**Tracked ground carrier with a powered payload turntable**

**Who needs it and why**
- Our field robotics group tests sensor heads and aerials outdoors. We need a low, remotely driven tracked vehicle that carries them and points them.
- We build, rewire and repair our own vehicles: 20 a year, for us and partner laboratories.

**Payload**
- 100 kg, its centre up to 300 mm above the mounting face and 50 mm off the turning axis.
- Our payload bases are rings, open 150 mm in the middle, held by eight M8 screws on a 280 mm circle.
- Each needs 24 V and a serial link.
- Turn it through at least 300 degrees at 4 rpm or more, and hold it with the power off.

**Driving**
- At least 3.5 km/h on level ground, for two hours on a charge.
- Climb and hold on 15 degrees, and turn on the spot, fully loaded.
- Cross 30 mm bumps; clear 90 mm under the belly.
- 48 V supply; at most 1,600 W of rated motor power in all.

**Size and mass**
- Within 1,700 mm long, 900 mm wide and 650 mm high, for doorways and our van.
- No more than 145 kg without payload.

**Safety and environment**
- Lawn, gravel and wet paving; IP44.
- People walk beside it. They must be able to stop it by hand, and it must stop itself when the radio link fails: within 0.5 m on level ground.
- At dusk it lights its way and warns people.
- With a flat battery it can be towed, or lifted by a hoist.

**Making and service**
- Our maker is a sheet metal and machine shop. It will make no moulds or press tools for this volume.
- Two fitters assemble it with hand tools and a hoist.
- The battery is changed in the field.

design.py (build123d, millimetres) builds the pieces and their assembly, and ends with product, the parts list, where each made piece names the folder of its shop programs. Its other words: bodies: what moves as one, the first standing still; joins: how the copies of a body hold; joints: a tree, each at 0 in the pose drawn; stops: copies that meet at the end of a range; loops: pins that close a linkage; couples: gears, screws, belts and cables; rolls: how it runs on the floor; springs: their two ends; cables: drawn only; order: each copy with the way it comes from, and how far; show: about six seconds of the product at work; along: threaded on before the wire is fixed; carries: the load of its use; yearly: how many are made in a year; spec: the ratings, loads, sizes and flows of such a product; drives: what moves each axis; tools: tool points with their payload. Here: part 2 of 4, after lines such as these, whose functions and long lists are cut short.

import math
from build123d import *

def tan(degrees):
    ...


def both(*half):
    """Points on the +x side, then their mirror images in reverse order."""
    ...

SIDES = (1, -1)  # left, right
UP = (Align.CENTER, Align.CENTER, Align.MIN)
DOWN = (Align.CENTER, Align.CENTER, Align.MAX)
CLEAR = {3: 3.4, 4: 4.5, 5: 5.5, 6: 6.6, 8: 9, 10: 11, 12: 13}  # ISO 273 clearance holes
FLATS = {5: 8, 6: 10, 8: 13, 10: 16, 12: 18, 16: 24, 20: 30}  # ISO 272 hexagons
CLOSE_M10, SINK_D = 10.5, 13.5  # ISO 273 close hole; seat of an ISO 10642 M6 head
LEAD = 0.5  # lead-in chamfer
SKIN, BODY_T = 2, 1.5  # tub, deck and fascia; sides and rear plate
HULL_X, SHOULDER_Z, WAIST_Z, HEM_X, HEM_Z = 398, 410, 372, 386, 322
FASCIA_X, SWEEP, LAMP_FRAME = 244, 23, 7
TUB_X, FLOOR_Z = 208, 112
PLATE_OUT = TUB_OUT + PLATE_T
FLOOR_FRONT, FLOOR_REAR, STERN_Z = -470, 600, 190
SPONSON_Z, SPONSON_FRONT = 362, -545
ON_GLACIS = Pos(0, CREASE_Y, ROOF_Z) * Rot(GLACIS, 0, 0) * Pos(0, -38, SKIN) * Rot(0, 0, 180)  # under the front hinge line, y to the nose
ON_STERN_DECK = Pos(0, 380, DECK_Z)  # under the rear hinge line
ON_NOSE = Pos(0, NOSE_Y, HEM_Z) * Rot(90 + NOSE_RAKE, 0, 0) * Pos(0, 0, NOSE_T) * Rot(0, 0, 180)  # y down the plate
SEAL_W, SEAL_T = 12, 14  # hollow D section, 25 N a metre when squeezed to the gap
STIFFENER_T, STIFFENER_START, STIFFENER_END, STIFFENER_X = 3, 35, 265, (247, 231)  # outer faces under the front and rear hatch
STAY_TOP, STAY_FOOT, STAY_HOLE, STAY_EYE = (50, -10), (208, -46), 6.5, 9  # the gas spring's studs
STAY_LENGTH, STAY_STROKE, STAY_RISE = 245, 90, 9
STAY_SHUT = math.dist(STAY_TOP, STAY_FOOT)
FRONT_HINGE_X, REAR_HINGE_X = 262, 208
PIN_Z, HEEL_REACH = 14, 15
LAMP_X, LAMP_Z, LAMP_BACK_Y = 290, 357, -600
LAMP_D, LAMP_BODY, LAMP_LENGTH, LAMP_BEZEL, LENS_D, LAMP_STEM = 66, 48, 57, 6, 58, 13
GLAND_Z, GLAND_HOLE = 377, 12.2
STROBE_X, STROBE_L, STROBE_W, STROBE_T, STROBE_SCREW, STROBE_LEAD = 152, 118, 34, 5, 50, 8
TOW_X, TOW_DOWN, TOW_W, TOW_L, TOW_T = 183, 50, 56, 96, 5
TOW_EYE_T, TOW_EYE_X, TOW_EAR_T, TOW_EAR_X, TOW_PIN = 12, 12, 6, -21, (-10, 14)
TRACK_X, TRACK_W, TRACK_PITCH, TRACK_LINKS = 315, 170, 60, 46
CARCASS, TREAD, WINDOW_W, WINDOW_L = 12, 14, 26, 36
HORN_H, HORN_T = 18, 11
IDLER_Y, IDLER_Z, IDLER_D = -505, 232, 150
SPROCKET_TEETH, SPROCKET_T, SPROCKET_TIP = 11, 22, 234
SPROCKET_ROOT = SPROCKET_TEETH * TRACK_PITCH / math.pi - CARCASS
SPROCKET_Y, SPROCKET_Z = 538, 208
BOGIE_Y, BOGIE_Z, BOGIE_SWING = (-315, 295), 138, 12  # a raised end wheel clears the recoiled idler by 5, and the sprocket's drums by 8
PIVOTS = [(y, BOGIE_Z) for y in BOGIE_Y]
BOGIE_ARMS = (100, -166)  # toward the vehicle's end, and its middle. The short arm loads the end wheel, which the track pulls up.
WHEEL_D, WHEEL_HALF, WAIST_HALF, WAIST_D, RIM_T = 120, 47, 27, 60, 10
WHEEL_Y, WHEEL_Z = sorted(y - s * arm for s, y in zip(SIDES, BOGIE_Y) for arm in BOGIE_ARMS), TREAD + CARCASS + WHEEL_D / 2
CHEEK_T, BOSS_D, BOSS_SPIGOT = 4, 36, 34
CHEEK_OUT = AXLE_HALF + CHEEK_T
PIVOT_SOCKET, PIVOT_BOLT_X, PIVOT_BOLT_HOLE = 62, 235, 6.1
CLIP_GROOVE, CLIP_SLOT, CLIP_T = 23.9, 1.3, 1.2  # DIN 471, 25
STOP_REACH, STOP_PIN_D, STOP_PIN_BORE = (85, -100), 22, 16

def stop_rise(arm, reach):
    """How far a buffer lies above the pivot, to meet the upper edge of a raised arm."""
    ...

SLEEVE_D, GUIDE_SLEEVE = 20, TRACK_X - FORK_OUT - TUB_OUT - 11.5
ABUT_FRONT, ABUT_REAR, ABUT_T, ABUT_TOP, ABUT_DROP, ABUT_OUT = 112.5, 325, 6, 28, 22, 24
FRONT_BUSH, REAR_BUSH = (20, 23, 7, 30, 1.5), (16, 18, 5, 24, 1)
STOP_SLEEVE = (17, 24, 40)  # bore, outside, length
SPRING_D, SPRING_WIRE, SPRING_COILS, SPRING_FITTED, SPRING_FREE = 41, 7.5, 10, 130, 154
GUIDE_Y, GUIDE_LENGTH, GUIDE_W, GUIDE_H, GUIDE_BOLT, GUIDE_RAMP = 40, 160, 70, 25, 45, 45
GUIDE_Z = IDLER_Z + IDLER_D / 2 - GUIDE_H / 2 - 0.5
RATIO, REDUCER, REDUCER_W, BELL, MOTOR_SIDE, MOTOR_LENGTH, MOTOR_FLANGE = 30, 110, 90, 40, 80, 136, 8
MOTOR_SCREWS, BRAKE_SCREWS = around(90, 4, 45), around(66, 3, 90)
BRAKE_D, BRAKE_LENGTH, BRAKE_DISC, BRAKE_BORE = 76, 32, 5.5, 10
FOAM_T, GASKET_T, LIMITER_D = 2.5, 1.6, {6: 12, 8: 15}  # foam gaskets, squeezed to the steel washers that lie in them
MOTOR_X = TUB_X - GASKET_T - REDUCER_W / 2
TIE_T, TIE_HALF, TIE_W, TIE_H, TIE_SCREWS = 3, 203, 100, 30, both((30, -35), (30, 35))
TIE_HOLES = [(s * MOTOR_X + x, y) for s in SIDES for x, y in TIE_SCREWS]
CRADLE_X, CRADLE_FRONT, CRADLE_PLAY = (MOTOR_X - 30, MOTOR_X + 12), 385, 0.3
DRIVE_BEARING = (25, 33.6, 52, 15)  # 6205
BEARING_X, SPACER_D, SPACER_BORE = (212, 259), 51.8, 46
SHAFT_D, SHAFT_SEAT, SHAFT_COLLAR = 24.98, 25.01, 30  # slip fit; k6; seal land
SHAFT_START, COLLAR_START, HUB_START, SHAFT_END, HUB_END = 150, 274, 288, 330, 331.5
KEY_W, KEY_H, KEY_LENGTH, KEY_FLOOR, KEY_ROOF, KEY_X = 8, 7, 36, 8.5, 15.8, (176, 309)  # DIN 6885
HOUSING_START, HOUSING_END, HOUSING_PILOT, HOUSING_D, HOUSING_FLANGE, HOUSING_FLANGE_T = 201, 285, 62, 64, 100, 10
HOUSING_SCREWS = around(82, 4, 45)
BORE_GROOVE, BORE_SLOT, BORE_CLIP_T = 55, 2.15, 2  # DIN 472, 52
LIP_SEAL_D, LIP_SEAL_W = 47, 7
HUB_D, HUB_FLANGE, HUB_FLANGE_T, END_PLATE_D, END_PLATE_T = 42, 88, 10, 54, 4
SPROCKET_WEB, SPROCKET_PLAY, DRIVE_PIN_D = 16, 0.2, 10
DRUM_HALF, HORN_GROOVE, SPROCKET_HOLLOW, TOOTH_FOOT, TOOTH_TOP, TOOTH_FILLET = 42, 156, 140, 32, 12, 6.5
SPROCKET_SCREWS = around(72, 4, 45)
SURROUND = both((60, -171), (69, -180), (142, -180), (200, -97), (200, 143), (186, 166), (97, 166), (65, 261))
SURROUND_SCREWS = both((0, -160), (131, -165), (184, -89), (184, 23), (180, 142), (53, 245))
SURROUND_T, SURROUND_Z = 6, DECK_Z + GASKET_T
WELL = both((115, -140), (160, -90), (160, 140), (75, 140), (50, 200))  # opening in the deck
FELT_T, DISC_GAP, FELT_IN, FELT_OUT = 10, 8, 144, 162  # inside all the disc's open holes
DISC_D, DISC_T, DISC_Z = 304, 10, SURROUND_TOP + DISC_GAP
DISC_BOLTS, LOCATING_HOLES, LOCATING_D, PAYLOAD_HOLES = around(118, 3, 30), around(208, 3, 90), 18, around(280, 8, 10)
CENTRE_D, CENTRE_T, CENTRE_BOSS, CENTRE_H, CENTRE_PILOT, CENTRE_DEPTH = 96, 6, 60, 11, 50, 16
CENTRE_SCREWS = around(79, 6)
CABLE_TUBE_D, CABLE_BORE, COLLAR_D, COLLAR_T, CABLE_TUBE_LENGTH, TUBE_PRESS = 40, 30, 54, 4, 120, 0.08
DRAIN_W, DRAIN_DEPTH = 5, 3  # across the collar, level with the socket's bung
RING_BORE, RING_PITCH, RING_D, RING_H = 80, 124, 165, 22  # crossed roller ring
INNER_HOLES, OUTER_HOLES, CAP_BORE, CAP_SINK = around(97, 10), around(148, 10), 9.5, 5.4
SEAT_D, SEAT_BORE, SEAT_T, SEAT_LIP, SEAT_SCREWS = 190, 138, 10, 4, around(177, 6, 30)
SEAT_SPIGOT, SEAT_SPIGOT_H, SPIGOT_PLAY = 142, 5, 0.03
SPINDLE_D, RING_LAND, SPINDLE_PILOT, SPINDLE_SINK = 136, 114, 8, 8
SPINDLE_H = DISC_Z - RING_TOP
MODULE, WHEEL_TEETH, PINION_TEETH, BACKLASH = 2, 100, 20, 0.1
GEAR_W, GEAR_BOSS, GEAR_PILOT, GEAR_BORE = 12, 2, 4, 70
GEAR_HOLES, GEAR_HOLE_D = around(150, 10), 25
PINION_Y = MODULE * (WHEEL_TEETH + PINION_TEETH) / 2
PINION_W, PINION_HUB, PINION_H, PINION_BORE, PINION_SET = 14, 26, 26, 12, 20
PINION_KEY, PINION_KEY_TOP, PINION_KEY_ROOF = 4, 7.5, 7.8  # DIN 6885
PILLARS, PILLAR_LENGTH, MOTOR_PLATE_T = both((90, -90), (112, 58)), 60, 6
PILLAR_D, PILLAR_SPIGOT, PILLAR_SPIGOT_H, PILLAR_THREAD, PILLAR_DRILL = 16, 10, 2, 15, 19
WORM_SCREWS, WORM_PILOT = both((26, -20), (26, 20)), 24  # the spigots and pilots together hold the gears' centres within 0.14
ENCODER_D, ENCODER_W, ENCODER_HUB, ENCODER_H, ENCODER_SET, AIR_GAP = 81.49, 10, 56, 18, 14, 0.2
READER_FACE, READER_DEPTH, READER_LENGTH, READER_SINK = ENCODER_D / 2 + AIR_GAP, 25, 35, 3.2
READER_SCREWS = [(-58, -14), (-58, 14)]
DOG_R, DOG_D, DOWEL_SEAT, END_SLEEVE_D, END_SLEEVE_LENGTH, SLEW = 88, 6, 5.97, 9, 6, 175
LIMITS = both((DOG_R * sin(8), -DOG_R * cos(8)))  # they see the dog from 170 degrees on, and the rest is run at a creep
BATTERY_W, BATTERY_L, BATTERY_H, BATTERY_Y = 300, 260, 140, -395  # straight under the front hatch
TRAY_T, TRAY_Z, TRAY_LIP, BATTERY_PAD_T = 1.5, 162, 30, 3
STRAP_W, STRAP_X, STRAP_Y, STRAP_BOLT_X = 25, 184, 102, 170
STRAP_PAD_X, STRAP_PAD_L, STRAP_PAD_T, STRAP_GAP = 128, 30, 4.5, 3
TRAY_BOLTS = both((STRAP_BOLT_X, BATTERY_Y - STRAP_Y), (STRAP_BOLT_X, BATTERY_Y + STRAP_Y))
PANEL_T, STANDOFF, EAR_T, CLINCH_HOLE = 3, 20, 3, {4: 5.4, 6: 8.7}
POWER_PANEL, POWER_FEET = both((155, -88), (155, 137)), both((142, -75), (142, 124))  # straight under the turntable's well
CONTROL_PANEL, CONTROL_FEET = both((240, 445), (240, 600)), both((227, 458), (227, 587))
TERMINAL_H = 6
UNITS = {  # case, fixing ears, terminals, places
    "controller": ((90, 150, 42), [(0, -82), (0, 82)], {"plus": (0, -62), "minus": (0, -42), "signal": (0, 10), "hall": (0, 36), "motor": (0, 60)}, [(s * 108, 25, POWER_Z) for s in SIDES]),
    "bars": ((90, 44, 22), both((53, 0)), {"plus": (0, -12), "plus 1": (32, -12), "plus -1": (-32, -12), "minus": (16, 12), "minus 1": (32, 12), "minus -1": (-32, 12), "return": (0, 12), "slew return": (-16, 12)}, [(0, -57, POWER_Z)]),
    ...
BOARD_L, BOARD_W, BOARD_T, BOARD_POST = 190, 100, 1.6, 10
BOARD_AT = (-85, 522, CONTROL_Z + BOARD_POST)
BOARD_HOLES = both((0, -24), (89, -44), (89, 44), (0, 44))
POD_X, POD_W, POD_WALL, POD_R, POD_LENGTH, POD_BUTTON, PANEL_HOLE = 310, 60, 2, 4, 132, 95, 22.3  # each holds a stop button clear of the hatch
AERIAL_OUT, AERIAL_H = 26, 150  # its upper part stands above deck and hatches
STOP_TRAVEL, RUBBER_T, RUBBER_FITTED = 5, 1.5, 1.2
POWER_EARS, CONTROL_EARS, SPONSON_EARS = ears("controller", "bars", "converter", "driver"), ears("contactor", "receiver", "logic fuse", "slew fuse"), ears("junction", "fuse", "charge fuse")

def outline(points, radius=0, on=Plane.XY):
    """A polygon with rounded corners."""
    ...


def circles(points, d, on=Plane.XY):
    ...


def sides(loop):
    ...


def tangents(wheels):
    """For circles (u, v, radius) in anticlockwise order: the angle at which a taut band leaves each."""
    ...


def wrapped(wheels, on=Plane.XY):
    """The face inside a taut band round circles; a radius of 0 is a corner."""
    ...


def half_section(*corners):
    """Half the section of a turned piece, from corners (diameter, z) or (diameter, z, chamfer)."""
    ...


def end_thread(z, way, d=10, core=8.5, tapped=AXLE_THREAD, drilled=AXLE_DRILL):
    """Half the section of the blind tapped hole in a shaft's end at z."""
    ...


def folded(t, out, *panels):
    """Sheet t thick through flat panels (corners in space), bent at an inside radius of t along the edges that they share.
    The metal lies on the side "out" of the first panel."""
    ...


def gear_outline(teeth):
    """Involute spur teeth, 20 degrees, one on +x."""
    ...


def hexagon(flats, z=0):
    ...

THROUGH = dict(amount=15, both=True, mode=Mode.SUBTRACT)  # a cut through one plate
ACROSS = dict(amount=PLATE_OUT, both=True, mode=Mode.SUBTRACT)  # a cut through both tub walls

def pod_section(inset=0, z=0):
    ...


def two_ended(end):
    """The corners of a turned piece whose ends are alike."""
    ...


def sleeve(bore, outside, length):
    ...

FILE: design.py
def make_left_spring_bracket():
    """Its roof is cut back to two gussets, which leaves the nuts open to a spanner."""
    root = PLATE_OUT - TRACK_X
    wall = [(root, ABUT_TOP), (ABUT_OUT, ABUT_TOP), (ABUT_OUT, 10 - ABUT_DROP), (ABUT_OUT - 10, -ABUT_DROP), (root, -ABUT_DROP)]
    roof = [(root, ABUT_FRONT), (ABUT_OUT, ABUT_FRONT), (ABUT_OUT, ABUT_FRONT + 16), (root + 22, ABUT_FRONT + 36), (root + 22, ABUT_REAR - 100), (ABUT_OUT, ABUT_REAR - 20), (ABUT_OUT, ABUT_REAR), (root, ABUT_REAR)]
    with BuildPart() as bracket:
        add(folded(ABUT_T, (0, 0, 1), [(x, y, ABUT_TOP) for x, y in roof], *[[(x, y, z) for x, z in wall] for y in (ABUT_FRONT, ABUT_REAR)]))
        for y, bush in ((ABUT_FRONT, FRONT_BUSH), (ABUT_REAR, REAR_BUSH)):
            extrude(circles([(0, 0)], bush[1], Plane.XZ.offset(-y)), **THROUGH)
        extrude(circles([(-38, -2), (-70, -2)], 22, Plane.XZ.offset(-ABUT_FRONT)), **THROUGH)
    return bracket.part


def make_right_spring_bracket():
    with BuildPart() as bracket:
        mirror(make_left_spring_bracket(), Plane.YZ)
    return bracket.part


def make_tension_spring():
    return sleeve(SPRING_D - 2 * SPRING_WIRE, SPRING_D, SPRING_FITTED)


def make_stop_sleeve():
    return sleeve(*STOP_SLEEVE)


def make_guide_sleeve():
    with BuildPart() as spacer:
        revolve(half_section((CLOSE_M10, 0), (SLEEVE_D, 0), (SLEEVE_D, GUIDE_SLEEVE, LEAD), (CLOSE_M10, GUIDE_SLEEVE)), Axis.Z)
    return spacer.part


def make_track_guide():
    ramp = GUIDE_H / 2 * tan(GUIDE_RAMP)
    with BuildPart() as guide:
        extrude(outline(both((GUIDE_LENGTH / 2 + ramp, -GUIDE_H / 2), (GUIDE_LENGTH / 2 - ramp, GUIDE_H / 2))), GUIDE_W)
        with Locations(*both((GUIDE_BOLT, 0))):
            Hole(CLEAR[8] / 2)
    return guide.part


# Track drives, whose z is the distance from the vehicle's centre line


def make_drive_shaft():
    clip = BEARING_X[0]
    with BuildPart() as shaft:
        revolve(half_section((0, SHAFT_START), (SHAFT_D, SHAFT_START, 1), (SHAFT_D, clip - CLIP_SLOT), (CLIP_GROOVE, clip - CLIP_SLOT), (CLIP_GROOVE, clip), (SHAFT_SEAT, clip), (SHAFT_SEAT, COLLAR_START),
                             (SHAFT_COLLAR, COLLAR_START), (SHAFT_COLLAR, HUB_START, 1), (SHAFT_D, HUB_START), (SHAFT_D, SHAFT_END, LEAD), (0, SHAFT_END)), Axis.Z)
        revolve(end_thread(SHAFT_END, -1), Axis.Z, mode=Mode.SUBTRACT)
        with BuildSketch(Plane.YZ.offset(KEY_FLOOR)):
            with Locations(*[(0, x) for x in KEY_X]):
                SlotOverall(KEY_LENGTH, KEY_W, rotation=90)
        extrude(amount=KEY_H, mode=Mode.SUBTRACT)
    return shaft.part


def make_shaft_housing():
    pilot, bore, clip, flange = HOUSING_PILOT - 0.05, DRIVE_BEARING[2], BEARING_X[0], PLATE_OUT + HOUSING_FLANGE_T
    with BuildPart() as housing:
        revolve(half_section((bore, HOUSING_START, 1), (pilot, HOUSING_START, LEAD), (pilot, PLATE_OUT), (HOUSING_FLANGE, PLATE_OUT, LEAD), (HOUSING_FLANGE, flange, LEAD), (HOUSING_D, flange),
                             (HOUSING_D, HOUSING_END, 1), (LIP_SEAL_D, HOUSING_END, 1), (LIP_SEAL_D, COLLAR_START), (bore, COLLAR_START),
                             (bore, clip), (BORE_GROOVE, clip), (BORE_GROOVE, clip - BORE_SLOT), (bore, clip - BORE_SLOT)), Axis.Z)
        extrude(circles(HOUSING_SCREWS, CLEAR[8], Plane.XY.offset(PLATE_OUT)), **THROUGH)
    return housing.part


def make_bearing_spacer():
    start, end = BEARING_X[0] + DRIVE_BEARING[3], BEARING_X[1]
    with BuildPart() as spacer:
        revolve(half_section((25.3, start), (SHAFT_COLLAR, start), (SHAFT_COLLAR, end, 0.3), (25.3, end, 0.3)), Axis.Z)
    return spacer.part


def make_outer_spacer():
    start, end = BEARING_X[0] + DRIVE_BEARING[3], BEARING_X[1]
    with BuildPart() as spacer:
        revolve(half_section((SPACER_BORE, start), (SPACER_D, start, LEAD), (SPACER_D, end, LEAD), (SPACER_BORE, end)), Axis.Z)
    return spacer.part


def make_hub_end_plate():
    return sleeve(CLOSE_M10, END_PLATE_D, END_PLATE_T)


def make_sprocket_hub():
    bore, back = DRIVE_BEARING[0], TRACK_X - HUB_FLANGE_T
    with BuildPart() as hub:
        revolve(half_section((bore, HUB_START, LEAD), (HUB_D, HUB_START, LEAD), (HUB_D, back), (HUB_FLANGE, back, LEAD), (HUB_FLANGE, TRACK_X, LEAD), (HUB_D, TRACK_X), (HUB_D, HUB_END, 1), (bore, HUB_END, LEAD)), Axis.Z)
        Box(KEY_ROOF, KEY_W, HUB_END, align=(Align.MIN, Align.CENTER, Align.MIN), mode=Mode.SUBTRACT)
        extrude(circles(SPROCKET_SCREWS, 8, Plane.XY.offset(back)), **THROUGH)
    return hub.part


def sprocket_outline():
    root, tip = SPROCKET_ROOT / 2, SPROCKET_TIP / 2
    with BuildSketch() as teeth:
        Circle(root)
        with PolarLocations(0, SPROCKET_TEETH, start_angle=180):
            Polygon((root - 5, -TOOTH_FOOT / 2), (tip, -TOOTH_TOP / 2), (tip, TOOTH_TOP / 2), (root - 5, TOOTH_FOOT / 2), align=None)
        fillet(teeth.vertices().filter_by(lambda v: math.hypot(v.X, v.Y) < root + 1), TOOTH_FILLET)
        fillet(teeth.vertices().filter_by(lambda v: math.hypot(v.X, v.Y) > tip), 5)
    return teeth.sketch


def make_sprocket():
    """Two drums carry the track's corded bands, and teeth nearly as wide as its windows push on the cross bars.
    For towing, its four screws are taken out from the side: it then runs free on the hub, behind the end plate."""
    bore, dish, cheek = HUB_D + SPROCKET_PLAY, SPROCKET_ROOT - 2 * RIM_T, WAIST_HALF + 8
    half = [(SPROCKET_HOLLOW, cheek), (dish, cheek, 2), (dish, DRUM_HALF), (SPROCKET_ROOT, DRUM_HALF, 1), (SPROCKET_ROOT, WAIST_HALF), (HORN_GROOVE, WAIST_HALF)]
    with BuildPart() as sprocket:
        extrude(sprocket_outline(), SPROCKET_T / 2, both=True)
        Hole(SPROCKET_HOLLOW / 2)
        revolve(half_section(*two_ended(half), (SPROCKET_HOLLOW, 0), (bore, 0, 1), (bore, SPROCKET_WEB, LEAD), (SPROCKET_HOLLOW, SPROCKET_WEB)), Axis.Z)
        with Locations(*SPROCKET_SCREWS):
            Hole((DRIVE_PIN_D + SPROCKET_PLAY) / 2)
    return sprocket.part


def make_drive_tie():
    """A channel across both reducers. It takes the moment of the overhung sprockets off the tub's walls."""
    edges = [s * TIE_W / 2 for s in SIDES]
    with BuildPart() as tie:
        add(folded(TIE_T, (0, 0, -1), both(*[(TIE_HALF, y, TIE_T) for y in edges]), *[both((TIE_HALF, y, TIE_T), (TIE_HALF, y, TIE_H)) for y in edges]))
        extrude(circles(TIE_HOLES, CLEAR[8]), **THROUGH)
        extrude(circles(both((0, 0), (80, 0)), 56), **THROUGH)
    return tie.part


def make_drive_cradle():
    """A gearmotor lies on two of these, in line with its shaft, until its screws are in."""
    half, motor = REDUCER / 2 + CRADLE_PLAY, SPROCKET_Z - MOTOR_SIDE / 2 - CRADLE_PLAY
    front, back, bed = SPROCKET_Y - half, SPROCKET_Y + half, SPROCKET_Z - half
    with BuildPart() as cradle:
        extrude(outline([(CRADLE_FRONT, FLOOR_Z), (FLOOR_REAR - 3, FLOOR_Z), (back + 14, motor), (back + 3, motor), (back, motor - 6), (back, bed), (front, bed), (front, motor - 6), (front - 3, motor),
                         (CRADLE_FRONT, motor)], on=Plane.YZ), SKIN / 2, both=True)
        for start, end, top in ((CRADLE_FRONT, front, motor), (front - 10, back, bed)):
            extrude(outline([(start + 10, FLOOR_Z + 8), (end - 10, FLOOR_Z + 8), (end - 10, top - 10), (start + 10, top - 10)], 6, Plane.YZ), **THROUGH)
    return cradle.part


def make_drive_gasket():
    with BuildPart() as gasket:
        with BuildSketch():
            RectangleRounded(REDUCER_W, REDUCER_W, 8)
        extrude(amount=FOAM_T)
        Hole(HOUSING_PILOT / 2 - 0.3)  # it hugs the housing's pilot
        extrude(circles(HOUSING_SCREWS, LIMITER_D[8]), **THROUGH)
    return gasket.part


# Turntable


def make_surround():
    with BuildPart() as surround:
        extrude(outline(SURROUND, 4), SURROUND_T)
        Hole(SEAT_SPIGOT / 2)
        extrude(circles(SURROUND_SCREWS, CLEAR[6]), **THROUGH)
        extrude(circles(PILLARS, PILLAR_SPIGOT), **THROUGH)
        with Locations(*[(x, y, SURROUND_T) for x, y in SEAT_SCREWS + PILLARS]):
            CounterSinkHole(CLEAR[6] / 2, SINK_D / 2, counter_sink_angle=90)
    return surround.part


def make_surround_gasket():
    with BuildPart() as gasket:
        extrude(outline(SURROUND, 4), FOAM_T)
        extrude(outline(WELL, 15), **THROUGH)
        extrude(circles(SURROUND_SCREWS, LIMITER_D[6]), **THROUGH)
    return gasket.part


def make_felt_seal():
    return sleeve(FELT_IN, FELT_OUT, FELT_T)


def make_payload_disc():
    with BuildPart() as disc:
        Cylinder(DISC_D / 2, DISC_T, align=UP)
        Hole(CENTRE_PILOT / 2)
        chamfer(disc.edges().group_by(Axis.Z)[-1], 1)
        for points, d in ((DISC_BOLTS, CLEAR[10]), (LOCATING_HOLES, LOCATING_D), (PAYLOAD_HOLES, 8), (CENTRE_SCREWS, 6)):
            extrude(circles(points, d), **THROUGH)
    return disc.part


def make_centre_hub():
    """Its pilot passes through the disc and centres it on the spindle."""
    pilot = CENTRE_PILOT - 0.05
    with BuildPart() as hub:
        revolve(half_section((CABLE_TUBE_D, -CENTRE_DEPTH), (pilot, -CENTRE_DEPTH, 1), (pilot, 0), (CENTRE_D, 0), (CENTRE_D, CENTRE_T, 1), (CENTRE_BOSS, CENTRE_T), (CENTRE_BOSS, CENTRE_H, 1), (CABLE_TUBE_D, CENTRE_H, LEAD)), Axis.Z)
        with Locations(*[(x, y, CENTRE_T) for x, y in CENTRE_SCREWS]):
            CounterSinkHole(CLEAR[6] / 2, SINK_D / 2, counter_sink_angle=90)
    return hub.part


def make_cable_tube():
    """Pressed into the hub; its lower end carries the encoder ring."""
    tight, slip, seat = CABLE_TUBE_D + TUBE_PRESS, CABLE_TUBE_D - 0.03, -CENTRE_H - CENTRE_DEPTH
    with BuildPart() as tube:
        revolve(half_section((CABLE_BORE, -CABLE_TUBE_LENGTH, 1), (slip, -CABLE_TUBE_LENGTH, 1), (slip, seat), (tight, seat + 1), (tight, 0), (COLLAR_D, 0), (COLLAR_D, COLLAR_T, 1.5), (CABLE_BORE, COLLAR_T, 2)), Axis.Z)
        with Locations((0, 0, COLLAR_T)):
            Box(COLLAR_D, DRAIN_W, DRAIN_DEPTH, align=DOWN, mode=Mode.SUBTRACT)
    return tube.part


def make_ring_seat():
    spigot, top = SEAT_SPIGOT - 0.05, SEAT_T + SEAT_SPIGOT_H
    with BuildPart() as seat:
        revolve(half_section((SEAT_BORE, 0), (RING_D + 0.04, 0), (RING_D + 0.04, -SEAT_LIP, LEAD), (SEAT_D, -SEAT_LIP, LEAD), (SEAT_D, SEAT_T, LEAD), (spigot, SEAT_T), (spigot, top, LEAD), (SEAT_BORE, top)), Axis.Z)
        extrude(circles(OUTER_HOLES, 5), **THROUGH)
        extrude(circles(SEAT_SCREWS, 6), **THROUGH)
    return seat.part


def make_spindle():
    pilot = RING_BORE - 0.03
    with BuildPart() as spindle:
        revolve(half_section((CENTRE_PILOT, -SPINDLE_PILOT), (pilot, -SPINDLE_PILOT, 1), (pilot, 0), (RING_LAND, 0), (RING_LAND, 2), (SPINDLE_D, 2, LEAD), (SPINDLE_D, SPINDLE_H, LEAD), (CENTRE_PILOT, SPINDLE_H, LEAD)), Axis.Z)
        with Locations(*[(x, y, SPINDLE_H) for x, y in INNER_HOLES]):
            CounterBoreHole(CLEAR[5] / 2, CAP_BORE / 2, SPINDLE_SINK)
        with Locations(*DISC_BOLTS):
            Hole(5)
    return spindle.part


def make_slew_gear():
    face, pilot = GEAR_W + GEAR_BOSS, RING_BORE - 0.03
    with BuildPart() as gear:
        extrude(gear_outline(WHEEL_TEETH), GEAR_W, (0, 0, 1))
        revolve(half_section((0, GEAR_W), (RING_LAND, GEAR_W), (RING_LAND, face), (pilot, face), (pilot, face + GEAR_PILOT, 1), (0, face + GEAR_PILOT)), Axis.Z)
        Hole(GEAR_BORE / 2)
        extrude(circles(INNER_HOLES[::2], CLEAR[5]), **THROUGH)
        extrude(circles(INNER_HOLES[::2], CAP_BORE), CAP_SINK, mode=Mode.SUBTRACT)
        extrude(circles([(0, DOG_R)], DOWEL_SEAT), **THROUGH)
        extrude(circles(GEAR_HOLES, GEAR_HOLE_D), **THROUGH)
    return gear.part


def make_slew_pinion():
    with BuildPart() as pinion:
        extrude(gear_outline(PINION_TEETH), PINION_W, (0, 0, 1))
        revolve(half_section((0, PINION_W), (PINION_HUB, PINION_W), (PINION_HUB, PINION_H, LEAD), (0, PINION_H)), Axis.Z)
        Hole(PINION_BORE / 2)
        Box(PINION_KEY_ROOF, PINION_KEY, PINION_H, align=(Align.MIN, Align.CENTER, Align.MIN), mode=Mode.SUBTRACT)
        extrude(circles([(0, PINION_SET)], 5, Plane.YZ), PINION_HUB, mode=Mode.SUBTRACT)
    return pinion.part


def make_motor_plate():
    with BuildPart() as plate:
        extrude(outline(both((102, -102), (102, -70), (76, -40), (76, 14), (124, 44), (124, 68), (38, PINION_Y + 32)), 8), MOTOR_PLATE_T)
        for points, d in (([(0, 0)], 86), (PILLARS, PILLAR_SPIGOT), ([(0, PINION_Y)], WORM_PILOT), ([(x, PINION_Y + y) for x, y in WORM_SCREWS], CLEAR[5]),
                          (READER_SCREWS, 3), (LIMITS, 8), ([(0, -DOG_R)], DOWEL_SEAT)):
            extrude(circles(points, d), **THROUGH)
        with Locations(*[Location((x, y, 0), (180, 0, 0)) for x, y in PILLARS]):
            CounterSinkHole(PILLAR_SPIGOT / 2, SINK_D / 2, counter_sink_angle=90)
    return plate.part

def make_pillar():
    """Its spigots locate the motor plate on the surround."""
    shoulder, spigot = PILLAR_LENGTH / 2, PILLAR_SPIGOT - SPIGOT_PLAY
    end = shoulder + PILLAR_SPIGOT_H
    with BuildPart() as pillar:
        revolve(half_section(*two_ended([(PILLAR_D, shoulder), (spigot, shoulder), (spigot, end, 0.3), (0, end)])), Axis.Z)
        for s in SIDES:
            revolve(end_thread(s * end, -s, 6, 5, PILLAR_THREAD, PILLAR_DRILL), Axis.Z, mode=Mode.SUBTRACT)
    return pillar.part


def make_slew_stop_rubber():
    return sleeve(DOG_D, END_SLEEVE_D, END_SLEEVE_LENGTH)


# Battery and electronics mounts


def make_battery_tray():
    """A shelf from wall to wall, which also stiffens them behind the tensioners."""
    ends = [BATTERY_Y + s * (BATTERY_L / 2 + 1) for s in SIDES]
    with BuildPart() as tray:
        add(folded(TRAY_T, (0, 0, -1), both(*[(TUB_X, y, 0) for y in ends]), *[both((TUB_X, y, 0), (TUB_X, y, TRAY_LIP)) for y in ends]))
        extrude(circles(TRAY_BOLTS, CLINCH_HOLE[6]), **THROUGH)
        extrude(tray_window(), **THROUGH)
    return tray.part


def tray_window():
    return outline(both(*[(BATTERY_W / 2 - 25, BATTERY_Y + s * (BATTERY_L / 2 - 30)) for s in SIDES]), 20)


def make_battery_pad():
    with BuildPart() as pad:
        extrude(outline(both(*[(BATTERY_W / 2 - 2, BATTERY_Y + s * (BATTERY_L / 2 - 2)) for s in SIDES]), 5), BATTERY_PAD_T)
        extrude(tray_window(), **THROUGH)
    return pad.part


def make_battery_strap():
    side, top = BATTERY_W / 2 + 1, BATTERY_PAD_T + BATTERY_H + STRAP_GAP
    strip = lambda a, b: [(a[0], -STRAP_W / 2, a[1]), (b[0], -STRAP_W / 2, b[1]), (b[0], STRAP_W / 2, b[1]), (a[0], STRAP_W / 2, a[1])]
    with BuildPart() as strap:
        add(folded(TRAY_T, (0, 0, 1), strip((-side, top), (side, top)), *[strip((s * side, top), (s * side, 0)) for s in SIDES], *[strip((s * side, 0), (s * STRAP_X, 0)) for s in SIDES]))
        extrude(circles(both((STRAP_BOLT_X, 0)), CLEAR[6]), **THROUGH)
    return strap.part


def make_strap_pad():
    with BuildPart() as pad:
        Box(STRAP_PAD_L, STRAP_W, STRAP_PAD_T, align=UP)
    return pad.part


def make_power_plate():
    with BuildPart() as plate:
        extrude(outline(POWER_PANEL, 8), PANEL_T)
        extrude(circles(POWER_FEET, CLEAR[6]), **THROUGH)
        extrude(circles(POWER_EARS, CLINCH_HOLE[4]), **THROUGH)
    return plate.part


def make_control_plate():
    with BuildPart() as plate:
        extrude(outline(CONTROL_PANEL, 8), PANEL_T)
        extrude(circles(CONTROL_FEET, CLEAR[6]), **THROUGH)
        extrude(circles(CONTROL_EARS, CLINCH_HOLE[4]), **THROUGH)
        extrude(circles([(BOARD_AT[0] + x, BOARD_AT[1] + y) for x, y in BOARD_HOLES], CLEAR[3]), **THROUGH)
    return plate.part


def make_control_board():
    with BuildPart() as board:
        Box(BOARD_L, BOARD_W, BOARD_T, align=UP)
        extrude(circles(BOARD_HOLES, 3.2), **THROUGH)
    return board.part


# Bought units

TRACK_WHEELS = [(SPROCKET_Y, SPROCKET_Z, SPROCKET_ROOT / 2), (IDLER_Y, IDLER_Z, IDLER_D / 2), (WHEEL_Y[0], WHEEL_Z, WHEEL_D / 2), (WHEEL_Y[-1], WHEEL_Z, WHEEL_D / 2)]


def track_stations(phase):
    """A frame at each pitch of the track's cord line, z outward, counted from the sprocket's rearmost tooth."""
    wheels = [(y, z, r + CARCASS / 2) for y, z, r in TRACK_WHEELS]
    leaves = tangents(wheels)
    arcs = [math.radians((leaves[k] - leaves[k - 1]) % 360) * wheel[2] for k, wheel in enumerate(wheels)]
    runs = [math.sqrt(math.dist(a[:2], b[:2]) ** 2 - (a[2] - b[2]) ** 2) for a, b in sides(wheels)]
    length, frames = sum(arcs + runs), []
    for link in range(TRACK_LINKS):
        s, k = (math.radians(-leaves[-1] % 360) * wheels[0][2] + (link + phase) * length / TRACK_LINKS) % length, 0
        while s > arcs[k] + runs[k]:
            s, k = s - arcs[k] - runs[k], k + 1
        y, z, r = wheels[k]
        frames.append(Pos(0, y, z) * Rot(leaves[k - 1] + math.degrees(min(s, arcs[k]) / r) - 90, 0, 0) * Pos(0, -max(s - arcs[k], 0), r))
    return frames


def tread_block(side):
    """A cranked block that falls away at the shoulder."""
    inner, outer = WINDOW_W / 2 + 0.5, TRACK_W / 2 - 0.5
    spine = [(side * x, y) for x, y in ((inner, 4), (40, 4), (50, -4), (outer, -4))]
    with BuildPart() as block:
        extrude(outline([(x, y - 14) for x, y in spine] + [(x, y + 14) for x, y in reversed(spine)]), CARCASS / 2 + TREAD)
        draft(block.faces().filter_by(Axis.Z, reverse=True), Plane.XY, 10)
        chamfer(block.faces().sort_by(Axis.Z)[-1].edges().sort_by(lambda edge: abs(edge.center().X))[-1], 7)
    return block.part


def guide_horn(side):
    with BuildPart() as horn:
        extrude(outline(both((11, -1), (5, -CARCASS / 2 - HORN_H)), on=Plane.YZ.offset(side * (WINDOW_W + HORN_T + 2) / 2)), HORN_T / 2, both=True)
    return horn.part


def make_track():
    with BuildPart() as track:
        extrude(wrapped([(y, z, r + CARCASS) for y, z, r in TRACK_WHEELS], Plane.YZ), TRACK_W / 2, both=True)
        extrude(wrapped(TRACK_WHEELS, Plane.YZ), **ACROSS)
        with Locations(*track_stations(0)):
            Box(WINDOW_W, WINDOW_L, 2 * CARCASS, mode=Mode.SUBTRACT)
        for side in SIDES:
            block, horn = tread_block(side), guide_horn(side)
            with Locations(*track_stations(0.5 + side / 4)):
                add(block)
            with Locations(*track_stations(0.5)):
                add(horn)
        split(bisect_by=Plane.XY)  # the blocks flatten where they meet the floor
    return track.part


def make_reducer_case():
    """The output lies along z and the motor's bell along x."""
    half, flank = REDUCER / 2, Plane.XY.offset(REDUCER_W / 2)
    with BuildPart() as case:
        Box(REDUCER, REDUCER, REDUCER_W)
        fillet(case.edges().filter_by(Axis.Z), 8)
        with BuildSketch(Plane.YZ):
            RectangleRounded(MOTOR_SIDE, MOTOR_SIDE, 6)
        extrude(amount=half + BELL)
        Hole(20.1)
        Cylinder(44, 30, mode=Mode.SUBTRACT)
        extrude(circles([(0, 0)], HOUSING_PILOT, flank), -6, mode=Mode.SUBTRACT)
        extrude(circles(HOUSING_SCREWS, 8, flank), -20, mode=Mode.SUBTRACT)
        for s in SIDES:  # foot holes, above and below
            extrude(circles([(y, x) for x, y in TIE_SCREWS], 8, Plane.XZ.offset(s * half)), -s * 16, mode=Mode.SUBTRACT)
        extrude(circles([(0, 0)], 26.2, Plane.YZ), half + BELL, mode=Mode.SUBTRACT)
        extrude(circles([(0, 0)], 70, Plane.YZ.offset(half + BELL)), -4, mode=Mode.SUBTRACT)
        extrude(circles(MOTOR_SCREWS, 6, Plane.YZ.offset(half + BELL)), -15, mode=Mode.SUBTRACT)
    return case.part


def make_reducer_output():
    bore = DRIVE_BEARING[0]
    with BuildPart() as output:
        revolve(half_section(*two_ended([(87.8, 10), (40, 14.9), (40, 40), (bore, 40, LEAD)])), Axis.Z)
        Box(KEY_ROOF, KEY_W, REDUCER_W, align=(Align.MIN, Align.CENTER, Align.CENTER), mode=Mode.SUBTRACT)
    return output.part


def make_reducer_input():
    with BuildPart() as coupling:
        revolve(half_section((0, -51), (26, -51), (26, -5), (14, -5, LEAD), (14, -30), (0, -30)), Axis.Z)
        Box(9.3, 5, 30, align=(Align.MIN, Align.CENTER, Align.MAX), mode=Mode.SUBTRACT)
    return coupling.part


MOTOR_PLUGS = {"motor": 72, "hall": 40}  # along the motor


def make_motor_stator():
    with BuildPart() as stator:
        with BuildSketch():
            RectangleRounded(MOTOR_SIDE, MOTOR_SIDE, 6)
        extrude(amount=MOTOR_FLANGE)
        with BuildSketch() as shell:
            Rectangle(MOTOR_SIDE, MOTOR_SIDE)
            chamfer(shell.vertices(), 25)
        extrude(amount=MOTOR_LENGTH)
        Cylinder(34.98, 3, align=DOWN)
        extrude(circles([(0, z) for z in MOTOR_PLUGS.values()], 18, Plane.XZ), MOTOR_SIDE / 2 + 12)
        revolve(half_section((0, -3), (15.1, -3), (15.1, 14), (45, 14), (45, MOTOR_LENGTH - 14), (15.1, MOTOR_LENGTH - 14), (15.1, MOTOR_LENGTH), (0, MOTOR_LENGTH)), Axis.Z, mode=Mode.SUBTRACT)
        extrude(circles(MOTOR_SCREWS, CLEAR[6]), **THROUGH)
        extrude(circles(BRAKE_SCREWS, 4, Plane.XY.offset(MOTOR_LENGTH)), -11, mode=Mode.SUBTRACT)
    return stator.part


def make_motor_rotor():
    tail = MOTOR_LENGTH + 20
    with BuildPart() as rotor:
        revolve(half_section((0, -30), (14, -30, LEAD), (14, -4), (15, -4), (15, 14.1), (44, 14.1), (44, MOTOR_LENGTH - 14.1), (15, MOTOR_LENGTH - 14.1), (15, MOTOR_LENGTH), (BRAKE_BORE, MOTOR_LENGTH), (BRAKE_BORE, tail, LEAD), (0, tail)), Axis.Z)
        with Locations((6.5, 0, -18)):  # its two keys
            Box(5, 5, 20)
        with Locations((4.7, 0, MOTOR_LENGTH + 8)):
            Box(3, 3, 12)
    return rotor.part


def make_brake_body():
    with BuildPart() as body:
        revolve(half_section((25, BRAKE_DISC), (BRAKE_D, BRAKE_DISC), (BRAKE_D, BRAKE_LENGTH, 0.8), (25, BRAKE_LENGTH)), Axis.Z)
        extrude(circles(BRAKE_SCREWS, 7), BRAKE_DISC)
        with Locations(*BRAKE_SCREWS):
            Hole(2.15)
    return body.part


def make_brake_disc():
    with BuildPart() as disc:
        revolve(half_section((BRAKE_BORE, 0), (56, 0), (56, BRAKE_DISC), (18, BRAKE_DISC), (18, 14), (BRAKE_BORE, 14)), Axis.Z)
        Box(6.4, 3, 14, align=(Align.MIN, Align.CENTER, Align.MIN), mode=Mode.SUBTRACT)
    return disc.part


def make_slewing_outer_ring():
    """Its counterbores open downward."""
    gap, middle = RING_PITCH + 0.5, RING_H / 2
    with BuildPart() as ring:
        revolve(half_section((gap, 0), (RING_D, 0, 1), (RING_D, RING_H, 1), (gap, RING_H), (gap, middle + 6), (gap + 12, middle), (gap, middle - 6)), Axis.Z)
        extrude(circles(OUTER_HOLES, CLEAR[5]), RING_H, mode=Mode.SUBTRACT)
        extrude(circles(OUTER_HOLES, CAP_BORE), CAP_SINK, mode=Mode.SUBTRACT)
    return ring.part


def make_slewing_inner_ring():
    gap, middle = RING_PITCH - 0.5, RING_H / 2
    with BuildPart() as ring:
        revolve(half_section((RING_BORE, 0, 1), (gap, 0), (gap, middle - 6.4), (gap + 12.8, middle), (gap, middle + 6.4), (gap, RING_H), (RING_BORE, RING_H, 1)), Axis.Z)
        extrude(circles(INNER_HOLES, 5), RING_H, mode=Mode.SUBTRACT)
    return ring.part


WORM_TAIL = (130, -24, -27)  # where the motor's lead leaves


def make_worm_gearmotor():
    with BuildPart() as motor:
        extrude(outline(both((35, -44), (35, 30)), 8), -42)
        extrude(circles([WORM_TAIL[1:]], 50, Plane.YZ.offset(30)), WORM_TAIL[0] - 30)
        Cylinder((WORM_PILOT - SPIGOT_PLAY) / 2, 4, align=UP)
        Cylinder(PINION_BORE / 2 + 0.05, 60, mode=Mode.SUBTRACT)
        extrude(circles(WORM_SCREWS, 5), -12, mode=Mode.SUBTRACT)
    return motor.part


def make_worm_gearmotor_shaft():
    with BuildPart() as shaft:
        revolve(half_section((0, -30), (PINION_BORE - 0.02, -30), (PINION_BORE - 0.02, 44, LEAD), (0, 44)), Axis.Z)
        with Locations((PINION_KEY_TOP - PINION_KEY / 2, 0, 22)):
            Box(PINION_KEY, PINION_KEY, 20, align=UP)  # its key
    return shaft.part


def make_encoder_ring():
    with BuildPart() as ring:
        Cylinder(ENCODER_D / 2, ENCODER_W, align=UP)
        for z in (0, ENCODER_W - 0.4):  # the edges of the magnetic rim
            with BuildSketch(Plane.XY.offset(z)):
                Circle(ENCODER_D / 2 - 1.5)
                Circle(ENCODER_D / 2 - 1.8, mode=Mode.SUBTRACT)
            extrude(amount=0.4, mode=Mode.SUBTRACT)
        with BuildSketch(Plane.XY.offset(ENCODER_W / 2 - 0.15)):  # parts the two tracks
            Circle(ENCODER_D / 2 + 1)
            Circle(ENCODER_D / 2 - 0.2, mode=Mode.SUBTRACT)
        extrude(amount=0.3, mode=Mode.SUBTRACT)
        Cylinder(ENCODER_HUB / 2, ENCODER_H, align=UP)
        chamfer(ring.edges().group_by(Axis.Z)[-1], LEAD)
        Hole(CABLE_TUBE_D / 2)
        for turn in (0, 90):
            with Locations(Location((0, 0, ENCODER_SET), (-turn, 90 - turn, 0))):
                Cylinder(2, ENCODER_HUB, align=UP, mode=Mode.SUBTRACT)
    return ring.part


def make_encoder_reader():
    with BuildPart() as reader:
        with Locations((READER_FACE, 0, 0)):
            Box(READER_DEPTH, READER_LENGTH, ENCODER_W, align=(Align.MIN, Align.CENTER, Align.MIN))
        fillet(reader.edges().filter_by(Axis.Z), 1.5)
        chamfer(reader.faces().sort_by(Axis.Z)[-1].edges(), LEAD)
        for wide, deep in ((CLEAR[3], ENCODER_W), (5.8, READER_SINK)):  # slots, to set the air gap
            with BuildSketch(Plane.XY.offset(ENCODER_W)):
                with Locations(*[(READER_FACE + 17, y) for _, y in READER_SCREWS]):
                    SlotCenterToCenter(2, wide)
            extrude(amount=-deep, mode=Mode.SUBTRACT)
        with Locations(Location((READER_FACE + READER_DEPTH, 0, ENCODER_W / 2), (0, 90, 0))):
            Cylinder(3.45, 4, align=UP)  # the cable's sleeve
        with Locations((READER_FACE + 4, 0, ENCODER_W)):
            Cylinder(1, 0.6, mode=Mode.SUBTRACT)  # marks the sensing point
    return reader.part


def turned(*corners):
    """A round bought part."""
    with BuildPart() as part:
        revolve(half_section(*corners), Axis.Z)
    return part.part


def make_limit_switch():
    return turned((0, 1), (8, 1), (8, -34), (0, -34))


BUNG_H, SOCKET_NECK = 20, (16, 6)


def make_payload_socket():
    d, high = SOCKET_NECK
    return turned((0, 0), (CABLE_BORE + 2, 0, 2), (CABLE_BORE + 2, BUNG_H), (d, BUNG_H), (d, BUNG_H + high), (d - 3, BUNG_H + high), (d - 3, BUNG_H), (0, BUNG_H))


def make_sealing_cap(d, deep):
    """Rubber, stretched over a socket's neck of that diameter, whose mouth is at z = 0."""
    return turned((0, 0), (d - 0.8, 0), (d - 0.8, -deep), (d + 4, -deep), (d + 4, 1.5, 1), (0, 1.5))


def make_hatch_gasket(points):
    """A D profile, laid round an opening."""
    with BuildPart() as gasket:
        with BuildSketch():
            add(outline(points, 2 * SEAL_W))
            offset(amount=-SEAL_W, mode=Mode.SUBTRACT)
        extrude(amount=SEAL_T)
        fillet(gasket.edges().group_by(Axis.Z)[-1], SEAL_W / 3)
    return gasket.part


def make_pod_plug():
    deep, head, rib = 17, 5, 1.2
    with BuildPart() as plug:
        extrude(pod_section(), head)
        fillet(plug.edges().group_by(Axis.Z)[-1], 2)
        extrude(pod_section(POD_WALL + rib), -deep)
        for z in (-4, -8, -12, -16):
            extrude(pod_section(POD_WALL, z), 1)
        extrude(pod_section(POD_WALL + rib + 1.6), -deep, mode=Mode.SUBTRACT)
    return plug.part


def make_headlamp():
    neck = LAMP_LENGTH - LAMP_BEZEL
    return turned((0, -LAMP_STEM), (12, -LAMP_STEM, LEAD), (12, 0), (LAMP_BODY, 0, 6), (LAMP_BODY, neck), (LAMP_D, neck, 1), (LAMP_D, LAMP_LENGTH, 1), (LENS_D, LAMP_LENGTH), (LENS_D, LAMP_LENGTH - 3), (0, LAMP_LENGTH - 3))


def make_headlamp_lens():
    """A light ring round four LED lenses."""
    with BuildPart() as lens:
        revolve(half_section((0, -3), (LENS_D, -3), (LENS_D, 2, 1.5), (42, 2, 1), (42, 0), (0, 0)), Axis.Z)
        with PolarLocations(11, 4, start_angle=45):
            Cone(7, 4, 2, align=UP)
    return lens.part


def make_strobe():
    with BuildPart() as strobe:
        with BuildSketch():
            SlotOverall(STROBE_L, STROBE_W)
        extrude(amount=STROBE_T)
        fillet(strobe.edges().group_by(Axis.Z)[-1], 2)
        Cylinder(STROBE_LEAD / 2, 6, align=DOWN)
        extrude(circles(both((STROBE_SCREW, 0)), CLEAR[4]), **THROUGH)
    return strobe.part


def make_strobe_lens():
    with BuildPart() as lens:
        with BuildSketch():
            SlotOverall(90, 25)
        extrude(amount=4)
        fillet(lens.edges().group_by(Axis.Z)[-1], 3)
        with Locations((0, 0, 4)):
            with GridLocations(13, 0, 6, 1):
                Cone(5.5, 3.5, 1.5, align=UP)
    return lens.part


BATTERY_PLUGS = {"plus": (130, BATTERY_Y + 33), "minus": (100, BATTERY_Y + 45), "charge": (130, BATTERY_Y - 47), "charge return": (130, BATTERY_Y)}
HANDLE_X, HANDLE_HALF, HANDLE_H, HANDLE_T = 65, 58, 40, 12


def make_battery():
    with BuildPart() as battery:
        with Locations((0, BATTERY_Y)):
            Box(BATTERY_W, BATTERY_L, BATTERY_H, align=UP)
        fillet(battery.edges(), 5)
        with Locations(*[(x, y, BATTERY_H) for x, y in BATTERY_PLUGS.values()]):
            Box(18, 18, 2 * TERMINAL_H, align=UP)
        with BuildSketch(*[Plane.YZ.offset(s * HANDLE_X) for s in SIDES]):  # a carrying handle for each hand
            with Locations((BATTERY_Y, BATTERY_H)):
                RectangleRounded(2 * HANDLE_HALF, 2 * HANDLE_H, 16)
                RectangleRounded(2 * (HANDLE_HALF - HANDLE_T), 2 * (HANDLE_H - HANDLE_T), 6, mode=Mode.SUBTRACT)
        extrude(amount=10, both=True)
    return battery.part


def make_unit(name):
    """A cased electrical unit with two fixing ears and its terminals on top."""
    (width, length, height), fixings, terminals, _ = UNITS[name]
    with BuildPart() as unit:
        Box(width, length, height, align=UP)
        fillet(unit.edges().filter_by(Axis.Z), 3)
        extrude(wrapped([(*ear, 7) for ear in fixings]), EAR_T, (0, 0, 1))
        extrude(circles(fixings, CLEAR[4]), **THROUGH)
        extrude(circles(terminals.values(), 11, Plane.XY.offset(height)), TERMINAL_H)
        if name == "controller":  # cooling fins
            with Locations(*both(*[(x, 0, height) for x in (14, 22, 30, 38)])):
                Box(4, length, 16, mode=Mode.SUBTRACT)
    return unit.part


def make_panel_switch():
    """Collar, threaded neck and contact barrel of a 22 mm panel switch."""
    return turned((0, -47), (21, -47), (21, -13), (22, -13), (22, 0), (29.5, 0), (29.5, 11, 1), (18.2, 11), (18.2, 1), (0, 1))


def make_stop_button_head():
    with BuildPart() as head:
        revolve(half_section((0, 1 + STOP_TRAVEL), (18, 1 + STOP_TRAVEL), (18, 20), (40, 20, 1), (40, 39), (0, 39)), Axis.Z)
        fillet(head.edges().filter_by(GeomType.CIRCLE).sort_by(Axis.Z)[-1], 9)
    return head.part


def make_isolator_key():
    with BuildPart() as key:
        revolve(half_section((0, 1), (18, 1), (18, 18), (0, 18)), Axis.Z)
        extrude(outline(both((22, 15), (22, 32)), 4, Plane.XZ), 4, both=True)
    return key.part


def make_charge_socket():
    return turned((0, -16), (20, -16), (20, 0), (26, 0), (26, 3), (20, 3), (20, 12), (17, 12), (17, 2), (0, 2))


def make_aerial():
    """An elbow on a panel stud, with its whip along -y."""
    with BuildPart() as aerial:
        revolve(half_section((0, -12), (8, -12), (8, 0), (16, 0), (16, 10), (12, 14), (12, AERIAL_OUT + 7, 2), (0, AERIAL_OUT + 7)), Axis.Z)
        with Locations(Location((0, 0, AERIAL_OUT), (90, 0, 0))):
            Cone(4.5, 2.5, AERIAL_H, align=UP)
    return aerial.part


def make_cable_gland():
    with BuildPart() as gland:
        revolve(half_section((0, -8), (12, -8), (12, 5.5), (16.8, 5.5), (16.8, 16), (12, 22), (0, 22)), Axis.Z)
        extrude(hexagon(15), 3.5)
        Hole(3.25)
    return gland.part


def make_cable_saddle():
    with BuildPart() as saddle:
        Box(30, 25, 16, align=UP)
        with Locations((0, 0, 3)):
            Box(24, 25, 10, align=UP, mode=Mode.SUBTRACT)
    return saddle.part


BALL, SOCKET_END, GAS_ROD, GAS_TUBE, GAS_BODY = 8, 16, 6, 15, 120  # gas spring 6/15, drawn extended along x


def on_gas_spring(x, way=1):
    return Locations(Location((x, 0, STAY_RISE), (0, 90 * way, 0)))


def ball_socket(x, way):
    head = 13
    with BuildPart() as socket:
        with Locations((x, 0, STAY_RISE - 0.3 * BALL)):
            Cylinder(head / 2, BALL, align=UP)
        fillet(socket.faces().sort_by(Axis.Z)[-1].edges(), 0.15 * BALL)
        with on_gas_spring(x + way * 0.4 * head, way):
            Cylinder(BALL / 2, SOCKET_END - 0.4 * head, align=UP)
        with Locations((x, 0, STAY_RISE)):
            Sphere(BALL / 2 + 0.1, mode=Mode.SUBTRACT)
    return socket.part


def make_gas_spring_stud(x):
    with BuildPart() as stud:
        with BuildSketch():
            with Locations((x, 0)):
                RegularPolygon(BALL / 2, 6, major_radius=False)
        extrude(amount=0.35 * STAY_RISE)
        with Locations((x, 0)):
            Cylinder(0.27 * BALL, STAY_RISE, align=UP)
            Cylinder(3, 10, align=DOWN)
        with Locations((x, 0, STAY_RISE)):
            Sphere(BALL / 2)
    return stud.part


def make_gas_spring_tube():
    with BuildPart() as tube:
        with on_gas_spring(SOCKET_END):
            Cylinder(GAS_TUBE / 2, GAS_BODY, align=UP)
        fillet(tube.faces().sort_by(Axis.X)[0].edges(), 0.2 * GAS_TUBE)
        fillet(tube.faces().sort_by(Axis.X)[-1].edges(), 0.1 * GAS_TUBE)
        with on_gas_spring(SOCKET_END + GAS_BODY - 0.6 * GAS_TUBE):
            Torus(GAS_TUBE / 2 + 0.6, 1.2, mode=Mode.SUBTRACT)
        with on_gas_spring(SOCKET_END + GAS_BODY):
            Cylinder(GAS_ROD / 2 + 0.1, GAS_BODY - 6, align=DOWN, mode=Mode.SUBTRACT)
        add(ball_socket(0, 1))
    return tube.part


def make_gas_spring_rod():
    with BuildPart() as rod:
        with on_gas_spring(STAY_LENGTH - SOCKET_END):
            Cylinder(GAS_ROD / 2, STAY_LENGTH - 2 * SOCKET_END - 8 - STAY_STROKE, align=DOWN)
        add(ball_socket(STAY_LENGTH, -1))
    return rod.part


# Standard parts


def make_inner_ring(bore, between, outside, width):
    return turned((bore, 0, 0.5), (between, 0), (between, width), (bore, width, 0.5))


def make_outer_ring(bore, between, outside, width):
    return turned((between, 0), (outside, 0, 0.5), (outside, width, 0.5), (between, width))


def make_bush(bore, outside, length, flange, t):
    return turned((bore, t, 0.3), (flange, t), (flange, 0), (outside, 0), (outside, t - length, LEAD), (bore, t - length))


def make_lip_seal():
    r, h, w = SHAFT_COLLAR / 2, (LIP_SEAL_D - SHAFT_COLLAR) / 2, LIP_SEAL_W
    ring = [(0.93, 0), (1, 0.1), (1, 0.9), (0.93, 1), (0.76, 1), (0.72, 0.95), (0.72, 0.28)]
    lip = [(0.3, 0.28), (0.25, 0.42), (0.3, 0.56), (0.3, 0.76), (0.36, 0.8), (0.36, 0.88), (0.3, 0.95), (0.23, 0.95), (0, 0.72), (0.205, 0.28), (0.22, 0)]
    with BuildPart() as seal:
        with BuildSketch(Plane.XZ):
            with BuildLine():
                Polyline(*[(r + a * h, b * w) for a, b in ring], *[(r + a * w, b * w) for a, b in lip], close=True)
            make_face()
            with Locations((r + 0.34 * w, 0.66 * w)):
                Circle(0.07 * w)  # garter spring
            with BuildLine():  # dust lip
                Polyline(*[(r + a * w, b * w) for a, b in [(0.25, 0.02), (0.25, 0.2), (0, 0.1), (0, 0.04)]], close=True)
            make_face()
        revolve(axis=Axis.Z)
    return seal.part


def make_dowel(d, length):
    lead = 1.2
    with BuildPart() as pin:
        revolve(half_section((0, 0), (d - 2 * lead * tan(15), 0), (d, lead), (d, length), (0, length)), Axis.Z)
        fillet(pin.edges().sort_by(Axis.Z)[-1], 0.08 * d)
    return pin.part


def make_circlip(inside, outside, t, gap):
    with BuildPart() as clip:
        Cylinder(outside / 2, t, align=UP)
        Hole(inside / 2)
        Box(gap, outside, t, align=(Align.CENTER, Align.MAX, Align.MIN), mode=Mode.SUBTRACT)
    return clip.part


def make_key():
    with BuildPart() as key:
        with BuildSketch(Plane.YZ.offset(KEY_FLOOR)):
            SlotOverall(KEY_LENGTH, KEY_W, rotation=90)
        extrude(amount=KEY_H)
    return key.part


def shank(d, length):
    return [(0, -length), (d, -length, min(0.12 * d, 0.6))]


def make_cap_screw(d, length):
    head = {3: 5.5, 4: 7, 5: 8.5, 6: 10, 8: 13, 10: 16}[d]
    with BuildPart() as screw:
        revolve(half_section(*shank(d, length), (d, 0), (head, 0), (head, d, 0.08 * d), (0, d)), Axis.Z)
        extrude(hexagon(round(0.8 * d), d), -0.55 * d, mode=Mode.SUBTRACT)
    return screw.part


def make_button_screw(d, length):
    head, high = {4: 7.6, 5: 9.5, 6: 10.5}[d], 0.55 * d
    with BuildPart() as screw:
        revolve(half_section(*shank(d, length), (d, 0), (head, 0), (head, high), (0, high)), Axis.Z)
        fillet(screw.edges().filter_by(GeomType.CIRCLE).sort_by(Axis.Z)[-1], 0.85 * high)
        extrude(hexagon(0.62 * d, high), -0.35 * d, mode=Mode.SUBTRACT)
    return screw.part


def make_countersunk_screw(d, length):
    with BuildPart() as screw:
        revolve(half_section(*shank(d, length), (d, -0.62 * d), (2.24 * d, 0), (0, 0)), Axis.Z)
        extrude(hexagon(4), -0.4 * d, mode=Mode.SUBTRACT)
    return screw.part


def make_set_screw(d, length):
    with BuildPart() as screw:
        revolve(half_section(*shank(d, length), (d, 0), (0, 0)), Axis.Z)
        extrude(hexagon(d / 2), -0.6 * d, mode=Mode.SUBTRACT)
    return screw.part


def make_shoulder_screw():
    """ISO 7379, standing on its shoulder."""
    neck, top = 6.25, SPROCKET_WEB + 7
    with BuildPart() as screw:
        revolve(half_section(*shank(8, 13), (8, -2.8), (neck, -2.8), (neck, 0), (DRIVE_PIN_D, 0, 0.3), (DRIVE_PIN_D, SPROCKET_WEB), (16, SPROCKET_WEB), (16, top, 0.6), (0, top)), Axis.Z)
        extrude(hexagon(5, top), -4.2, mode=Mode.SUBTRACT)
    return screw.part


def make_grease_nipple():
    """DIN 71412 B: the head leans 45 degrees toward +x."""
    head = turned((0, 0), (6, 0), (6, 5), (4.9, 6.4), (4.9, 7.8), (6.5, 8.8), (6.5, 9.9), (3.2, 12.5), (0, 12.5))
    with BuildPart() as nipple:
        revolve(half_section(*shank(6, 5.5), (6, 0), (0, 0)), Axis.Z)
        extrude(Rot(0, 0, 30) * hexagon(9), 8)
        with Locations(Location((0, 0, 4.5), (0, 45, 0))):
            add(head)
        extrude(circles([(0, 0)], 2.5, Plane.XY.offset(4.5)), -10, mode=Mode.SUBTRACT)
    return nipple.part


def hexagon_blank(flats, high):
    corner = 0.06 * flats
    with BuildPart() as blank:
        extrude(hexagon(flats), high)
        revolve(half_section((0, 0), (0.98 * flats, 0), (1.18 * flats, corner), (1.18 * flats, high - corner), (0.98 * flats, high), (0, high)), Axis.Z, mode=Mode.INTERSECT)
    return blank.part


def make_bolt(d, length):
    with BuildPart() as bolt:
        add(hexagon_blank(FLATS[d], {6: 4, 8: 5.3, 10: 6.4}[d]))
        revolve(half_section(*shank(d, length), (d, 0), (0, 0)), Axis.Z)
    return bolt.part


def make_nut(d, high, flats=None):
    with BuildPart() as nut:
        add(hexagon_blank(flats or FLATS[d], high))
        Hole(d / 2)
    return nut.part


def make_lock_nut(d):
    steel, high = {5: (4.7, 6.2), 6: (5.2, 7), 8: (6.8, 9.2), 10: (8.4, 11.4)}[d]
    with BuildPart() as nut:
        add(hexagon_blank(FLATS[d], steel))
        with Locations((0, 0, steel)):
            Cone(0.47 * FLATS[d], 0.4 * FLATS[d], high - steel, align=UP)
        Hole(d / 2)
    return nut.part


def make_clinch_nut(d):
    body, high = {4: (7.9, 2), 6: (11, 4)}[d]
    return turned((d, -0.9), (CLINCH_HOLE[d], -0.9), (CLINCH_HOLE[d], 0), (body, 0), (body, high), (d, high))


def make_standoff(d, length, flats, depth):
    with BuildPart() as standoff:
        Cylinder(0.59 * flats, length, align=UP)
        chamfer(standoff.edges().filter_by(GeomType.CIRCLE), 0.08 * flats)
        with BuildSketch():
            RegularPolygon(flats / 2, 6, major_radius=False, rotation=30)
        extrude(amount=length, mode=Mode.INTERSECT)
        with Locations((0, 0, 0), (0, 0, length - depth)):
            Cylinder(d / 2, depth, align=UP, mode=Mode.SUBTRACT)
    return standoff.part


# Places

FLIP = Rot(180, 0, 0)
REARWARD = Rot(-90, 0, 0)  # turns z to +y
RADIAL = Rot(0, 90, 0)  # turns z to +x


def at(frames, *places):
    """Each place in each frame."""
    return [frame * place for frame in frames for place in places]


def upright(points, z):
    return [Pos(p[0], p[1], z) for p in points]


def hanging(points, z):
    return [Pos(p[0], p[1], z) * FLIP for p in points]


def along(z):
    return Pos(0, 0, z)


def outboard(side, x, y, z):
    """A frame whose z points out of the vehicle's side and whose x points to the nose."""
    return Location(Plane((side * x, y, z), x_dir=(0, -1, 0), z_dir=(side, 0, 0)))


def on_flanks(x, points):
    return [outboard(s, x, y, z) for s in SIDES for y, z in points]


def end_for_end(z):
    return along(z), FLIP * along(z)


def copies(piece, places):
    return [place * piece for place in places]


BOGIES = [Location(Plane((s * TRACK_X, y, z), x_dir=(0, 0, 1), z_dir=(s, 0, 0))) for s in SIDES for y, z in PIVOTS]
CHEEKS = [Pos(s * TRACK_X + side * (CHEEK_OUT - CHEEK_T / 2), y, z) * Rot(0, 0, 180 * (y < 0)) * Location(Plane.YZ) for s in SIDES for y, z in PIVOTS for side in SIDES]
WHEELS = on_flanks(TRACK_X, [(y, WHEEL_Z) for y in WHEEL_Y])
IDLERS = on_flanks(TRACK_X, [(IDLER_Y, IDLER_Z)])
BOGIE_STOPS = on_flanks(PLATE_OUT, sorted((y - s * reach, BOGIE_Z + stop_rise(arm, reach)) for s, y in zip(SIDES, BOGIE_Y) for arm, reach in zip(BOGIE_ARMS, STOP_REACH)))
PIVOT_BOLTS = at(on_flanks(PIVOT_BOLT_X, PIVOTS), RADIAL)
FORKS = [Pos(s * TRACK_X, IDLER_Y, IDLER_Z) for s in SIDES]
RODS = at(FORKS, REARWARD)
DRIVES = on_flanks(0, [(SPROCKET_Y, SPROCKET_Z)])
MOTORS = [Pos(s * MOTOR_X, SPROCKET_Y - REDUCER / 2 - BELL, SPROCKET_Z) * Rot(90, 0, 180) for s in SIDES]
TIE = Pos(0, SPROCKET_Y, SPROCKET_Z + REDUCER / 2)
GUIDE_BOLTS = [(GUIDE_Y + s * GUIDE_BOLT, GUIDE_Z) for s in SIDES]
HINGES = [frame * Pos(s * x, 0, 0) for frame, x in ((ON_GLACIS, FRONT_HINGE_X), (ON_STERN_DECK, REAR_HINGE_X)) for s in SIDES]
HINGE_PINS = [hinge * outboard(s, 0, 0, PIN_Z) for hinge, s in zip(HINGES, SIDES * 2)]
HATCHES = list(zip((ON_GLACIS, ON_STERN_DECK), STIFFENER_X))
STAYS = [frame * Location(Plane((-x, *STAY_TOP), x_dir=Vector(0, *STAY_FOOT) - Vector(0, *STAY_TOP), z_dir=(-1, 0, 0))) for frame, x in HATCHES]

STAY_RODS = at(STAYS, Pos(STAY_SHUT - STAY_LENGTH, 0, 2 * STAY_RISE) * FLIP)
SILL_X = (FASCIA_X + HEM_X) / 2
GLANDS = [Pos(s * LAMP_X, SPONSON_FRONT, GLAND_Z) * REARWARD for s in SIDES]
TOWS = [ON_NOSE * Pos(s * TOW_X, TOW_DOWN, 0) for s in SIDES]
TOW_PINS = [tow * outboard(s, 0, TOW_PIN[0], TOW_T + TOW_PIN[1]) for tow, s in zip(TOWS, SIDES)]
